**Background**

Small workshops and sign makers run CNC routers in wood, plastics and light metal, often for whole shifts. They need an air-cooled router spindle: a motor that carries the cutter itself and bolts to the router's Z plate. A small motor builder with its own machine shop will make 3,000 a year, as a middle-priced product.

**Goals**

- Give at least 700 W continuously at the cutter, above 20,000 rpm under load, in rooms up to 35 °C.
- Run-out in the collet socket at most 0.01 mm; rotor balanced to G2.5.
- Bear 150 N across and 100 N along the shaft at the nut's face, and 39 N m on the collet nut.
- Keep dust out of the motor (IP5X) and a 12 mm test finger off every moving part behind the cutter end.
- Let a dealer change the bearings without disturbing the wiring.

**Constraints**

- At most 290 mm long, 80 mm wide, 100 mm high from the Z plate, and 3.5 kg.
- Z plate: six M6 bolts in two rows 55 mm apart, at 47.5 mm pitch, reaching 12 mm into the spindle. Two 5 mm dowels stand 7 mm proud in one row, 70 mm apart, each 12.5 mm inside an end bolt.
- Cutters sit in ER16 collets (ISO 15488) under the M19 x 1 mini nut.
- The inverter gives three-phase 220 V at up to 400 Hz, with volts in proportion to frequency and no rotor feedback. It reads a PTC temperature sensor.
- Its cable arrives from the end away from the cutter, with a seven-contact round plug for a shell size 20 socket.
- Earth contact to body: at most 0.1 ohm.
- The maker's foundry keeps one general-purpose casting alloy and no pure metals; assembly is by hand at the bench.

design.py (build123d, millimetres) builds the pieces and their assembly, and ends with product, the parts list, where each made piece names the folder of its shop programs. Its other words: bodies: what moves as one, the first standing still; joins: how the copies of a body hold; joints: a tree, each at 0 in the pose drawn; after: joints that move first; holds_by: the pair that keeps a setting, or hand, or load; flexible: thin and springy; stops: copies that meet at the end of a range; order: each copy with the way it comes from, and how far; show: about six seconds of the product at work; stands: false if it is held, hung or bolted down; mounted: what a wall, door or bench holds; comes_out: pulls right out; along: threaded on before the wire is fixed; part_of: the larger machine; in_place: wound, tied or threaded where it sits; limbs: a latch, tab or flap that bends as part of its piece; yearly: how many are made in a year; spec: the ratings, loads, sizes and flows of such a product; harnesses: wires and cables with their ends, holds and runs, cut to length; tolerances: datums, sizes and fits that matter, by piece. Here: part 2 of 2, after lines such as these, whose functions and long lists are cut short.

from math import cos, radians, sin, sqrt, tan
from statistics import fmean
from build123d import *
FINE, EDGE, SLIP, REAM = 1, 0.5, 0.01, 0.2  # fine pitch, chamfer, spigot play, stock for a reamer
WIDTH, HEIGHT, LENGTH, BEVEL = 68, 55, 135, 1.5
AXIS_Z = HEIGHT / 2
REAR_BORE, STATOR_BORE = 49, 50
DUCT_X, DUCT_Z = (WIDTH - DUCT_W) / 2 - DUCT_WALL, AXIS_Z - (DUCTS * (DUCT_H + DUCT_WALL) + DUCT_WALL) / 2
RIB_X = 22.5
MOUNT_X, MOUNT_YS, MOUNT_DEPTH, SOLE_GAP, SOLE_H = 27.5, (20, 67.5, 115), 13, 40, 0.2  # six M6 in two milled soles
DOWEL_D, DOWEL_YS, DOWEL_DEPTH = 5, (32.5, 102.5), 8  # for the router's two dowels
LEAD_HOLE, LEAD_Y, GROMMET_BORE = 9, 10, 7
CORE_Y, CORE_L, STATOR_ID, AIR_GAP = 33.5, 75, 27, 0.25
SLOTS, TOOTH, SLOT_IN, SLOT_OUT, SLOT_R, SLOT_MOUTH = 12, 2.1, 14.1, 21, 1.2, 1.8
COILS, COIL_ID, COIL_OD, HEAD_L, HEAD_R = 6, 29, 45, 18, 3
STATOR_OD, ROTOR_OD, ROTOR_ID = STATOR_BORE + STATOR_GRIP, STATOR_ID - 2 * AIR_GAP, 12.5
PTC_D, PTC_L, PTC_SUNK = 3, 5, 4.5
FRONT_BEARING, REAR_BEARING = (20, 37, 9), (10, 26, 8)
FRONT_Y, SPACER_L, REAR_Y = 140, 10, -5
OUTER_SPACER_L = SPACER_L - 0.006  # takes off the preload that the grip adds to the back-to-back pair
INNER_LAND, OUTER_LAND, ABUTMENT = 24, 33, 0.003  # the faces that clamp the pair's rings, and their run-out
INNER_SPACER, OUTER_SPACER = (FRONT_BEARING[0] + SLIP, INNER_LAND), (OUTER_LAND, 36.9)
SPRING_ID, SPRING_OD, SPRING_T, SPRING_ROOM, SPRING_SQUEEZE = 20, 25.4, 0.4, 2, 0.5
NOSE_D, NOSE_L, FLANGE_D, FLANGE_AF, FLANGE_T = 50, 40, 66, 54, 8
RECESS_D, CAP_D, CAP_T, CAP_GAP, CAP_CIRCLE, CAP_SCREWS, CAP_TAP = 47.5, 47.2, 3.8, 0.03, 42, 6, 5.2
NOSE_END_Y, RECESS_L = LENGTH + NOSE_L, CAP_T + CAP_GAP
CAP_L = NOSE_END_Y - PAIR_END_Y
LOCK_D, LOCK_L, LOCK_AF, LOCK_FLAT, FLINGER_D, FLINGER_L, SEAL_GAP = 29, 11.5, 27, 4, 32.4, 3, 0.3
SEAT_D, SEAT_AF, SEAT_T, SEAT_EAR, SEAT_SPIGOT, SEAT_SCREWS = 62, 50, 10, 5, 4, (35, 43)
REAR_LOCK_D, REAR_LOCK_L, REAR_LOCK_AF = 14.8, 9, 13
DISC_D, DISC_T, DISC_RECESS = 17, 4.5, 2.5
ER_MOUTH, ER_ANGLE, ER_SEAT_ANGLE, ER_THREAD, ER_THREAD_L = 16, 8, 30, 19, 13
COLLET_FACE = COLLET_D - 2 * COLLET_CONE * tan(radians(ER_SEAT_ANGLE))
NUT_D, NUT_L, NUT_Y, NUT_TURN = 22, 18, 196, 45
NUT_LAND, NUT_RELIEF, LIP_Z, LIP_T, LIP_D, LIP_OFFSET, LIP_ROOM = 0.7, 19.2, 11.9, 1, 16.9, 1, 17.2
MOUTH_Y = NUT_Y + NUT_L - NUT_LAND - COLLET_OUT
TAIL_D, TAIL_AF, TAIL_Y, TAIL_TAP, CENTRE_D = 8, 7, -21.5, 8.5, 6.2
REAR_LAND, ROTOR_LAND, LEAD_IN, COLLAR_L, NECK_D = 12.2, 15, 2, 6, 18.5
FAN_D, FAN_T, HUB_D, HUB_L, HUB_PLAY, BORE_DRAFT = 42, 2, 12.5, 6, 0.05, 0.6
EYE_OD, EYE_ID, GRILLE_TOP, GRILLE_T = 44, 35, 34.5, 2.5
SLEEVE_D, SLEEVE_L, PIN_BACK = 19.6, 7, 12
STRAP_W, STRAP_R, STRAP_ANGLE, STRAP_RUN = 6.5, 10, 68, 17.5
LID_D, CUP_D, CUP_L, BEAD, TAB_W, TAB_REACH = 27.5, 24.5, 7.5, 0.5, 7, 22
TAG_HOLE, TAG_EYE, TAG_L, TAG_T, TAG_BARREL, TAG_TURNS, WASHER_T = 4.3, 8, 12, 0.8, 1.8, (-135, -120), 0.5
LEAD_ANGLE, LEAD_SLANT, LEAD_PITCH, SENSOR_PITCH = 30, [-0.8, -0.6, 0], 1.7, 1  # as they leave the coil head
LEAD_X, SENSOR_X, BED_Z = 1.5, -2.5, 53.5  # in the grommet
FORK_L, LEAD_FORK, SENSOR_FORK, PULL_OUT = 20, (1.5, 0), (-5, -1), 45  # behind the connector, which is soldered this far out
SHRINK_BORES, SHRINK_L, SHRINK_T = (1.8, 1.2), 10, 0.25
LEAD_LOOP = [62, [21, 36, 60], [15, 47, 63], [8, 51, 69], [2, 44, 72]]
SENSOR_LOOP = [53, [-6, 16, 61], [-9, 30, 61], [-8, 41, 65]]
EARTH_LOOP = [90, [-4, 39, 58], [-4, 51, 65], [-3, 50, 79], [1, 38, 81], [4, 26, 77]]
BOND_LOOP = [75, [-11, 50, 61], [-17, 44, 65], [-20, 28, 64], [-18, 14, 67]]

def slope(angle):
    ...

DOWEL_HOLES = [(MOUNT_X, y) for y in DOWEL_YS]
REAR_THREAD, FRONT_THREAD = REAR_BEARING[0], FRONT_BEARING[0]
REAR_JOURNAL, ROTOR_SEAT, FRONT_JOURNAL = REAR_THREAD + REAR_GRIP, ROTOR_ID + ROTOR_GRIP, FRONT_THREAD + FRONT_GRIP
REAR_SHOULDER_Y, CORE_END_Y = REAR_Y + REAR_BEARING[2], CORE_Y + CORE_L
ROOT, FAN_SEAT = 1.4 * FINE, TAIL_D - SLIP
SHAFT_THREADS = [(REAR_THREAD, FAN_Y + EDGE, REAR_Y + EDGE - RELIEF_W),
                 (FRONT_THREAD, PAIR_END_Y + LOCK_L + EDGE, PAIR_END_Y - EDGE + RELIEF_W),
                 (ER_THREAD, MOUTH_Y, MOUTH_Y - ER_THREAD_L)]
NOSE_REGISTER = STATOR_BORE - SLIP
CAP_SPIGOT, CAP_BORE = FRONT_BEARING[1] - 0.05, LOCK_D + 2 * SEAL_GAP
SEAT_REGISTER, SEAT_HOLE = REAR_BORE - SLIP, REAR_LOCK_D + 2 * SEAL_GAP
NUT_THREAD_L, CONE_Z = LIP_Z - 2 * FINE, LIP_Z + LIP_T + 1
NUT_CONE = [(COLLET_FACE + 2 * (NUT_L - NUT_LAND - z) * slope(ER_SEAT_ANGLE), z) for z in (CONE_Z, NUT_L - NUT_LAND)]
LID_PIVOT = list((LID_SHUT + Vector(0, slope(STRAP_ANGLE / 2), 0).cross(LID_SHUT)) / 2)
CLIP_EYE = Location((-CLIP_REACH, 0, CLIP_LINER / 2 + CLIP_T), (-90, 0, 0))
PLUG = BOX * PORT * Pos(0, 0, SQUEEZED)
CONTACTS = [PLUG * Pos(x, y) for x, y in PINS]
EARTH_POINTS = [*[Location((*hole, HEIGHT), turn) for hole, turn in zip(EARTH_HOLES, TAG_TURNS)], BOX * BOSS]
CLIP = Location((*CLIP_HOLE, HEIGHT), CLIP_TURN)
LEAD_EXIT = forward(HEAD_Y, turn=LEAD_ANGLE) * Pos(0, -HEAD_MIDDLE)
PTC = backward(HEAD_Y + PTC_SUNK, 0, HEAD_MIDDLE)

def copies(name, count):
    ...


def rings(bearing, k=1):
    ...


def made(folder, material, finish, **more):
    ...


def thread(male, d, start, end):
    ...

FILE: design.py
def put(names, way, travel):
    return {"put": [names] if isinstance(names, str) else names, "from": way, "travel": travel}


def earthing(points, way):
    return [put([f"{name}-{k}" for k in points], way, 30) for name in ("Earth tag", "Earth lock washer", "Earth screw")]


def spot(place, x=0, y=0, z=0):
    return [round(v, 2) for v in (place * Pos(x, y, z)).position]


def heading(place, x=0, y=0, z=0):
    return spot(Rot(*place.orientation), x, y, z)


def solder_cups(*marks):
    mouths = {n: spot(CONTACTS[n - 1], z=-PIN_BACK) for n in marks}
    return {f"cup{n}": {"on": f"Connector pin-{n}", "by": "solder", "at": at, "pins": {str(n): at}, "out": FRONT, "amps": 10, "mm2": 1}
            for n, at in mouths.items()}


def fork(x, z):
    return {"at": spot(PLUG, x, z, -PIN_BACK - FORK_L), "along": REAR}


def tail(n, length):
    """From the fork, straight into the shrink tube of contact n."""
    return {"via": ["fork", length, spot(CONTACTS[n - 1], z=-SLEEVE_L - SHRINK_L - 3), f"cup{n}"], "dressed": True}


def tag_end(n):
    place = EARTH_POINTS[n - 1]
    return {"on": f"Earth screw-{n}", "drawn": f"Earth tag-{n}", "by": "ring M4",
            "at": spot(place, -TAG_L, 0, TAG_BARREL), "out": heading(place, -1)}


def in_grommet(x):
    """Neutral-cure silicone beds the leads in the grommet and shuts the motor's room."""
    return {"by": "glue", "on": "Grommet-1", "at": [x, LEAD_Y, BED_Z], "along": ABOVE}


def fit(d, z, size, **more):
    return {"at": [d / 2, 0, z], "size": size, **more}


def shoulder(d, z, place, **more):
    return {"at": [0, d / 2, z], "place": place, **more}


def limits(datums, *features):
    return {"general": "ISO 2768-mK", "datums": datums, "features": list(features)}


FRONT, REAR, ABOVE, BELOW = [0, 1, 0], [0, -1, 0], [0, 0, 1], [0, 0, -1]
CONNECTOR = "7-pin flange connector, shell size 20, 500 V 10 A"
P_CLIP = "cushioned P-clip 4 mm, M4, stainless band 8 x 0.5 with silicone liner"
SHRINK_TUBE = {"bought": "shrink tube 2.4/1.2 x 10, PVDF, 600 V 175 C", "finish": "black plastic", "grams": 0.05}
TUBES = [*copies("Lead shrink tube", 4), *copies("Thin shrink tube", 2)]
PHASE_WIRE, EARTH_WIRE, SENSOR_WIRE = "0.75 mm2 PTFE 600 V", "1 mm2 PTFE 600 V green-yellow", "AWG26 PTFE 600 V blue"
PHASE_AMPS, SENSOR_AMPS = 3.2, 0.002
SPINDLE_BEARING = "angular contact ball bearing 71904 C P4, 20x37x9, sealed, ceramic balls, matched pair"
TAIL_BEARING = "deep groove ball bearing 6000-2Z C3, 10x26x8, shielded and greased"

product = {
    "name": "Air-cooled CNC router spindle, 800 W",
    "yearly": 3000,
    "pieces": {
        "Housing": made("housing", "aluminium 6063-T6", "aluminium"),
        "Stator core": made("stator_core", "electrical steel M270-35A", "steel"),
        "Slot liner": made("slot_liner", "aramid paper", "#e8e0c8 plastic"),
        "Slot wedge": made("slot_wedge", "aramid paper", "#e8e0c8 plastic"),
        "Phase paper": made("phase_paper", "aramid paper", "#e8e0c8 plastic"),
        "Winding": made("winding", "copper winding", "copper"),
        "Shaft": made("shaft", "alloy steel 42CrMo4", "steel", threads=[thread(True, *t) for t in SHAFT_THREADS]),
        "Rotor core": made("rotor_core", "electrical steel M270-35A", "steel"),
        "Cage": made("cage", "aluminium A380", "aluminium"),
        "Inner spacer": made("inner_spacer", "steel C45", "steel"),
        "Outer spacer": made("outer_spacer", "steel C45", "steel"),
        "Front locknut": made("front_locknut", "steel C45", "blackened steel", threads=[thread(False, FRONT_THREAD, 0, LOCK_L)]),
        "Rear locknut": made("rear_locknut", "steel C45", "blackened steel", threads=[thread(False, REAR_THREAD, 0, REAR_LOCK_L)]),
        "Nose": made("nose", "steel C45", "nickel"),
        "Front cap": made("front_cap", "steel C45", "nickel"),
        "Rear seat": made("rear_seat", "steel C45", "blackened steel"),
        "Collet nut": made("collet_nut", "alloy steel 42CrMo4", "blackened steel", threads=[thread(False, ER_THREAD, 0, NUT_THREAD_L)]),
        "Fan": made("fan", "PA6-GF30", "#2f6b3c plastic"),
        "Balance disc": made("balance_disc", "steel C45", "blackened steel"),
        "Fan cover": made("fan_cover", "PA6-GF30", "#68696d plastic"),
        "Terminal box": made("terminal_box", "aluminium A380", "#68696d paint"),
        "Box gasket": made("box_gasket", "rubber NBR", "black rubber"),
        "Dust cap": made("dust_cap", "rubber NBR", "black rubber"),
        "Rating plate": made("rating_plate", "aluminium 5052-H32", "aluminium"),
        "Front bearing inner ring": {"bought": SPINDLE_BEARING, "material": "bearing steel 100Cr6"},
        "Front bearing outer ring": {"bought": SPINDLE_BEARING, "material": "bearing steel 100Cr6"},
        "Rear bearing inner ring": {"bought": TAIL_BEARING, "material": "bearing steel 100Cr6"},
        "Rear bearing outer ring": {"bought": TAIL_BEARING, "material": "bearing steel 100Cr6"},
        "Wave spring": {"bought": "wave spring washer 20x25.4x0.4, free height 2.5, 65 N at 2 mm", "material": "spring steel", "flexible": True},
        "Collet": {"bought": "ER16 collet 6 mm, ISO 15488", "material": "spring steel", "finish": "steel"},
        "Thermistor": {"bought": "PTC thermistor 130 C", "finish": "blue plastic", "grams": 0.3},
        "Connector shell": {"bought": CONNECTOR, "material": "zinc", "finish": "chrome"},
        "Connector insulator": {"bought": CONNECTOR, "material": "PPS-GF40", "finish": "black plastic"},
        "Connector pin": {"bought": CONNECTOR, "material": "brass C360", "finish": "brass"},
        "Grommet": {"bought": "push-in silicone grommet 7 x 9", "material": "silicone", "finish": "black rubber"},
        "Lead clip": {"bought": P_CLIP, "material": "stainless steel 304", "finish": "steel"},
        "Lead clip liner": {"bought": P_CLIP, "material": "silicone", "finish": "black rubber"},
        "Lead shrink tube": SHRINK_TUBE,
        "Thin shrink tube": SHRINK_TUBE,
        "Earth tag": {"bought": "ring terminal M4, 1 mm2", "material": "copper", "finish": "tin"},
        "Earth lock washer": {"bought": "serrated lock washer DIN 6798 A4.3", "material": "spring steel"},
        "Drive rivet": {"bought": "knurled drive rivet 2x3", "material": "copper", "finish": "copper"},
        "Nose screw, thread lock": {"bought": "ISO4762 M4x16"},
        "Cap screw, thread lock": {"bought": "ISO7380 M2.5x8"},
        "Seat screw, thread lock": {"bought": "ISO4762 M3x16"},
        "Fan screw, thread lock": {"bought": "ISO4762 M4x10", "finish": "zinc steel"},
        "Balancing screw, thread lock": {"bought": "ISO4026 M2.5x3"},
        "Cover screw, thread lock": {"bought": "ISO4762 M4x16", "finish": "zinc steel"},
        "Earth screw": {"bought": "ISO4762 M4x8", "finish": "zinc steel"},
        "Clip screw, thread lock": {"bought": "ISO4762 M4x8", "finish": "zinc steel"},
        "Box screw, thread lock": {"bought": "ISO4762 M4x35", "finish": "zinc steel"},
        "Connector screw, thread lock": {"bought": "ISO7045 M2.5x8", "finish": "zinc steel"},
    },
    "bodies": {
        "frame": ["Housing-1"],
        "rotor": ["Shaft-1", "Rotor core-1", "Cage-1", *copies("Front bearing inner ring", 2), "Inner spacer-1", "Front locknut-1",
                  "Rear bearing inner ring-1", "Rear locknut-1", "Fan-1", "Balance disc-1", "Fan screw, thread lock-1",
                  *copies("Balancing screw, thread lock", 2)],
        "nut": ["Collet nut-1", "Collet-1"],  # the collet travels with the nut, but stops turning in the taper
    },
    "joins": [
        ["Stator core-1", "Housing-1", "press"],  # shrunk into the heated housing
        # Insulation, winding and thermistor are bonded by the baked impregnating varnish
        *[[name, other, "glue"] for name in copies("Slot liner", SLOTS) for other in ("Stator core-1", "Winding-1")],
        *[[name, "Winding-1", "glue"] for name in (*copies("Slot wedge", SLOTS), *copies("Phase paper", 2 * COILS), "Thermistor-1")],
        ["Cage-1", "Rotor core-1", "overmould"],  # die cast through the core
        # The bearings are pressed on; the rotor core is shrunk on hot
        *[[name, "Shaft-1", "press"] for name in ("Rotor core-1", *copies("Front bearing inner ring", 2), "Rear bearing inner ring-1")],
        *[[name, "Shaft-1", "glue"] for name in ("Front locknut-1", "Rear locknut-1")],  # screwed on with thread lock
        ["Collet-1", "Collet nut-1", "snap"],  # its groove hooks behind the off-centre lip
        ["Grommet-1", "Housing-1", "snap"],
        *[[tube, pin, "press"] for tube, pin in zip(TUBES, copies("Connector pin", 6))],  # shrunk on hot
        *[[name, "Housing-1", "press"] for name in copies("Drive rivet", 4)],
    ],
    "joints": [
        {"name": "spindle", "type": "hinge", "on": "frame", "moves": "rotor", "at": [0, FRONT_Y, AXIS_Z], "axis": FRONT},
        {"name": "collet nut", "type": "screw", "on": "rotor", "moves": "nut", "at": [0, NUT_Y, AXIS_Z], "axis": FRONT,
         "pitch": FINE, "range": [0, 360 * (MOUTH_Y - NUT_Y) / FINE], "comes_out": True, "holds_by": ["Collet nut-1", "Shaft-1"]},
    ],
    "stops": [{"joint": "collet nut", "at": 0, "between": ["Collet-1", "Shaft-1"]}],
    "limbs": [{"name": "dust cap", "of": "Dust cap-1", "box": [[-TAB_REACH - 1, -LID_D, -1], [LID_D / 2 + 1, LID_D, CUP_L + 1]],
               "at": LID_PIVOT, "axis": [0, 1, 0], "range": [0, 180 - STRAP_ANGLE]}],
    # The inverter carries the fuses and the current trip, and stops when the thermistor is hot.
    # Contacts as marked: 1 earth, 2 U, 3 V, 4 W, 5 and 6 thermistor, 7 spare
    "harnesses": [
        # The leads are brazed to the coils and laced into the rear head with the star point; their sleeve is silicone-coated glass.
        {"name": "Motor leads", "after": "Grommet-1",
         "ends": {"winding": {"on": "Winding-1", "by": "lead", "at": spot(LEAD_EXIT), "out": LEAD_SLANT, "row": ABOVE, "pitch": LEAD_PITCH},
                  **solder_cups(2, 3, 4)},
         "holds": {"grommet": in_grommet(LEAD_X),
                   "clip": {"by": "Lead clip liner-1", "at": spot(CLIP * CLIP_EYE), "along": heading(CLIP, y=1), "after": "Clip screw, thread lock-1"},
                   "fork": fork(*LEAD_FORK)},
         "runs": [{"via": ["winding", 15, "grommet", 23, "clip", *LEAD_LOOP, "fork"], "cover": "white sleeve"},
                  tail(2, 20), tail(3, 20), tail(4, 19)],
         "wires": [["U", "winding.1", "cup2.2", f"{PHASE_WIRE} brown", PHASE_AMPS],
                   ["V", "winding.2", "cup3.3", f"{PHASE_WIRE} black", PHASE_AMPS],
                   ["W", "winding.3", "cup4.4", f"{PHASE_WIRE} grey", PHASE_AMPS]]},
        # The pair stays outside the phases' sleeve and loops to the other side of the box.
        {"name": "Thermistor leads", "after": "Grommet-1",
         "ends": {"ptc": {"on": "Thermistor-1", "by": "lead", "at": spot(PTC, z=PTC_L), "out": REAR, "row": [1, 0, 0], "pitch": SENSOR_PITCH},
                  **solder_cups(5, 6)},
         "holds": {"grommet": in_grommet(SENSOR_X), "fork": fork(*SENSOR_FORK)},
         "runs": [{"via": ["ptc", 11, "grommet", *SENSOR_LOOP, "fork"], "cover": "twisted"}, tail(5, 20), tail(6, 20)],
         "wires": [["PTC1", "ptc.1", "cup5.5", SENSOR_WIRE, SENSOR_AMPS],
                   ["PTC2", "ptc.2", "cup6.6", SENSOR_WIRE, SENSOR_AMPS]]},
        # With more slack than the phases, it stays whole if the connector is torn off.
        {"name": "Earth lead", "after": "Earth screw-1",
         "ends": {"housing": tag_end(1), **solder_cups(1)},
         "runs": [["housing", *EARTH_LOOP, "cup1"]],
         "wires": [["PE", "cup1.1", "housing.1", EARTH_WIRE]]},
        # It earths the coated box, which carries the connector's shell.
        {"name": "Box bond", "after": "Earth screw-2",
         "ends": {"housing": tag_end(2), "box": tag_end(3)},
         "runs": [["housing", *BOND_LOOP, "box"]],
         "wires": [["PE", "housing.1", "box.1", EARTH_WIRE]]},
    ],
    "order": [
        {"put": ["Housing-1"]},
        {"group": "stator", "steps": [
            {"put": ["Stator core-1"]},
            put(copies("Slot liner", SLOTS), FRONT, 90),
            put(copies("Slot wedge", SLOTS), FRONT, 90),  # they are drawn in along with the coils
            {"put": ["Winding-1"], "in_place": "wound"},
            put(copies("Phase paper", 2 * COILS)[:COILS], REAR, 25),
            put(copies("Phase paper", 2 * COILS)[COILS:], FRONT, 25),
            put("Thermistor-1", REAR, 10)]},
        put("@stator", FRONT, 130),
        put("Grommet-1", ABOVE, 15),  # the leads are fed up through it from the open rear end
        # The clip is closed round the sleeve before the rotor comes, so that no slack can reach the shaft.
        put(["Lead clip-1", "Lead clip liner-1"], ABOVE, 15),
        put("Clip screw, thread lock-1", ABOVE, 15),
        put("Rating plate-1", ABOVE, 10),
        put(copies("Drive rivet", 4), ABOVE, 10),
        # The cage is not slid in: it is cast in place
        {"group": "cage rotor", "steps": [{"put": ["Rotor core-1"]}, put("Cage-1", FRONT, 100)]},
        {"group": "cartridge", "steps": [
            {"put": ["Shaft-1"]},
            put("@cage rotor", REAR, 150),  # the rotor is then ground true to the journals and balanced
            put(rings("Front bearing"), FRONT, 70),
            put(["Inner spacer-1", "Outer spacer-1"], FRONT, 60),
            put(rings("Front bearing", 2), FRONT, 50),
            put("Front locknut-1", FRONT, 40),
            put("Nose-1", REAR, 210),
            put("Front cap-1", FRONT, 40),
            put(copies("Cap screw, thread lock", CAP_SCREWS), FRONT, 40),
            put(rings("Rear bearing"), REAR, 40),
            put("Rear locknut-1", REAR, 30)]},
        put("@cartridge", FRONT, 170),
        put(copies("Nose screw, thread lock", 4), FRONT, 55),
        {"group": "rear end", "steps": [{"put": ["Rear seat-1"]}, put("Wave spring-1", FRONT, 15)]},  # grease keeps it in the bore
        put("@rear end", REAR, 40),
        put(copies("Seat screw, thread lock", 4), REAR, 35),
        put("Fan-1", REAR, 20),
        put("Balance disc-1", REAR, 15),
        put("Fan screw, thread lock-1", REAR, 20),
        # The running spindle is trimmed to G2.5 in both planes; which holes take screws differs from one to the next.
        put("Balancing screw, thread lock-1", FRONT, 30),
        put("Balancing screw, thread lock-2", REAR, 15),
        put("Fan cover-1", REAR, 40),
        put(copies("Cover screw, thread lock", 2), REAR, 40),
        *earthing((1, 2), ABOVE),
        put("Box gasket-1", ABOVE, 15),
        # The box lies on its back on the rating plate while its bond is screwed on; the six free ends are led out through its port.
        {"group": "box", "steps": [{"put": ["Terminal box-1"]}, *earthing((3,), BELOW)]},
        put("@box", ABOVE, 30),
        put("Dust cap-1", REAR, 15),
        # The leads are soldered outside the box, and the tubes that wait on them are slid over the cups and shrunk.
        {"group": "connector", "steps": [
            {"put": ["Connector shell-1", "Connector insulator-1", *copies("Connector pin", 7)]},
            put(TUBES, FRONT, 15)]},
        put("@connector", REAR, PULL_OUT),
        put(copies("Connector screw, thread lock", 4), REAR, 55),
        put(copies("Box screw, thread lock", 4), ABOVE, 45),  # once the loops are laid inside the gasket, under the raised box
        {"group": "chuck", "steps": [{"put": ["Collet nut-1"]}, put("Collet-1", REAR, 25)]},  # it is tilted in
        put("@chuck", FRONT, 30),
    ],
    "show": [
        {"move": {"collet nut": 1440}, "seconds": 1.5},
        {"move": {"collet nut": 0}, "seconds": 1.5},
        {"move": {"spindle": 2880}, "seconds": 3.5, "steady": True},
    ],
    "stands": False,
    "mounted": ["Housing-1"],
    "part_of": "CNC router",
    # "position" is the run-out of a round seat to the datums, "runout" that of a face.
    "tolerances": {
        "Housing": limits(
            [[0, LENGTH, AXIS_Z - 1], [STATOR_BORE / 2, CORE_END_Y, 0]],
            {"at": [0, SEAT_SPIGOT / 2, 0], "size": "H7", "position": 0.04}, {"at": [0, CORE_END_Y, 0], "size": "H6"},
            {"at": [0, 0, AXIS_Z - 1], "place": 0.05},
            *[{"at": [x, LENGTH / 3, -AXIS_Z], "place": 0.02} for x in (-MOUNT_X, MOUNT_X)],
            *[{"at": [x, y, DOWEL_DEPTH / 2 - AXIS_Z], "size": "H7", "position": 0.04} for x, y in DOWEL_HOLES]),
        "Stator core": limits(
            [[STATOR_OD / 2, 0, CORE_L / 2]], fit(STATOR_OD, CORE_L / 2, "js5"), fit(0, CORE_L / 2, "H7", position=0.02)),
        "Rotor core": limits(
            [[ROTOR_ID / 2, 0, CORE_L / 2]], fit(ROTOR_ID, CORE_L / 2, "H6"), fit(ROTOR_OD, CORE_L / 2, "h7", position=0.01)),
        "Nose": limits(
            [[FLANGE_AF / 2 - 1, 0, 0], [NOSE_REGISTER / 2, 0, -2]], fit(NOSE_REGISTER, -2, "js5"),
            fit(FRONT_BEARING[1], NOSE_L / 2, "H5", position=0.008),
            shoulder(OUTER_LAND + 2, FRONT_Y - LENGTH, 0.02, runout=ABUTMENT), shoulder(CAP_CIRCLE, NOSE_L - RECESS_L, 0.02)),
        # The band of the cap's spigot lies about the depth measured in its own nose, over its own bearings.
        "Front cap": limits(
            [[0, CAP_CIRCLE / 2, CAP_L - CAP_T], [CAP_SPIGOT / 2, 0, 2]], fit(CAP_SPIGOT, 2, "h8"), fit(CAP_D, CAP_L - 1, "h10"),
            *[fit(d, z, "H9", position=0.05) for d, z in ((OUTER_LAND, 2), (CAP_BORE, CAP_L - 1))],
            shoulder(OUTER_LAND + 2, 0, 0.01, runout=ABUTMENT)),
        "Front locknut": limits(
            [[FRONT_THREAD / 2, 0, LOCK_L / 2]], shoulder(INNER_LAND - 2, 0, 0.05, runout=ABUTMENT),
            *[fit(d, z, "h9", position=0.05) for d, z in ((FLINGER_D, 2), (LOCK_D, LOCK_L / 2))]),
        # The spacers are ground as a pair: the difference of their lengths holds to 0.002.
        "Inner spacer": limits(
            [[INNER_LAND / 2 - 1, 0, 0]], fit(INNER_SPACER[0], 2, "H7"), shoulder(INNER_LAND - 2, SPACER_L, 0.005, runout=ABUTMENT)),
        "Outer spacer": limits(
            [[OUTER_LAND / 2 + 1, 0, 0]], fit(OUTER_SPACER[1], 2, "js8"), shoulder(OUTER_LAND + 2, OUTER_SPACER_L, 0.005, runout=ABUTMENT)),
        "Rear seat": limits(
            [[RIB_X, RIB_X - 5, 0], [SEAT_REGISTER / 2, 0, 2]], fit(SEAT_REGISTER, 2, "js5"), fit(REAR_BEARING[1], 0, "H6", position=0.01),
            fit(SEAT_HOLE, 1 - SEAT_T, "H9", position=0.05), shoulder(SPRING_ID, REAR_Y - SPRING_ROOM, 0.05)),
        "Rear locknut": limits([[REAR_LAND / 2, 0, 0]], fit(REAR_LOCK_D, 2, "h9")),
        "Shaft": limits(
            [[FRONT_JOURNAL / 2, 0, FRONT_Y + 4], [INNER_LAND / 2 - 1, 0, FRONT_Y]],
            fit(FRONT_JOURNAL, FRONT_Y + 4, [-0.005, 0], ra=0.2), fit(REAR_JOURNAL, REAR_Y + 4, "js5", position=0.012),
            fit(ROTOR_SEAT, CORE_Y + CORE_L / 2, "js5", position=0.015), fit(FAN_SEAT, TAIL_Y + 4, "js6", position=0.015),
            # The socket's size holds at its mouth, its half angle to one minute, and its run-out to the front journal and shoulder.
            fit(ER_MOUTH - 2 * slope(ER_ANGLE), MOUTH_Y - 1, [-0.02, 0.02], position=0.005, ra=0.4, angle_minutes=1),
            shoulder(INNER_LAND - 2, FRONT_Y, 0.02, runout=ABUTMENT), shoulder(REAR_LAND - 1, REAR_SHOULDER_Y, 0.05)),
        "Collet nut": limits(
            [[0, COLLET_FACE / 2 + 1, NUT_L], [NUT_D / 2, 0, 4]], shoulder(NUT_RELIEF - 1, LIP_Z, 0.05),
            fit(2 * LIP_OFFSET, LIP_Z + LIP_T / 2, "H10"), fit(*map(fmean, zip(*NUT_CONE)), [-0.03, 0.03], position=0.02)),
        "Balance disc": limits([[DISC_D / 2 - 0.5, 0, 0]], fit(TAIL_D, 1, "H8")),
        "Fan": limits([[HUB_D / 2, 0, 0]], fit(0, HUB_L - EDGE, [-0.05, 0.1])),
    },
    "spec": {
        "volts": 220, "watts": 800, "rpm": 24000, "ip": 50, "grams": 2900,
        "mates": [["Shaft-1", "ER16M chuck"], ["Collet nut-1", "ER16M nut"], ["Housing-1", "M6"]],
        "loads": [{"on": "Collet-1", "newtons": 150, "way": [1, 0, 0], "at": [0, NUT_Y + NUT_L, AXIS_Z]},
                  {"on": "Collet-1", "newtons": 100, "way": REAR, "at": [0, NUT_Y + NUT_L, AXIS_Z]},
                  {"joint": "spindle", "newton_metres": 0.34}, {"joint": "collet nut", "newton_metres": 39}],
        "flows": [{"of": "air", "bar": 0.006, "in": [0, -GRILLE_TOP, AXIS_Z + 9], "out": [DUCT_X, LENGTH - 1, AXIS_Z + DUCT_Z]}],
    },
}
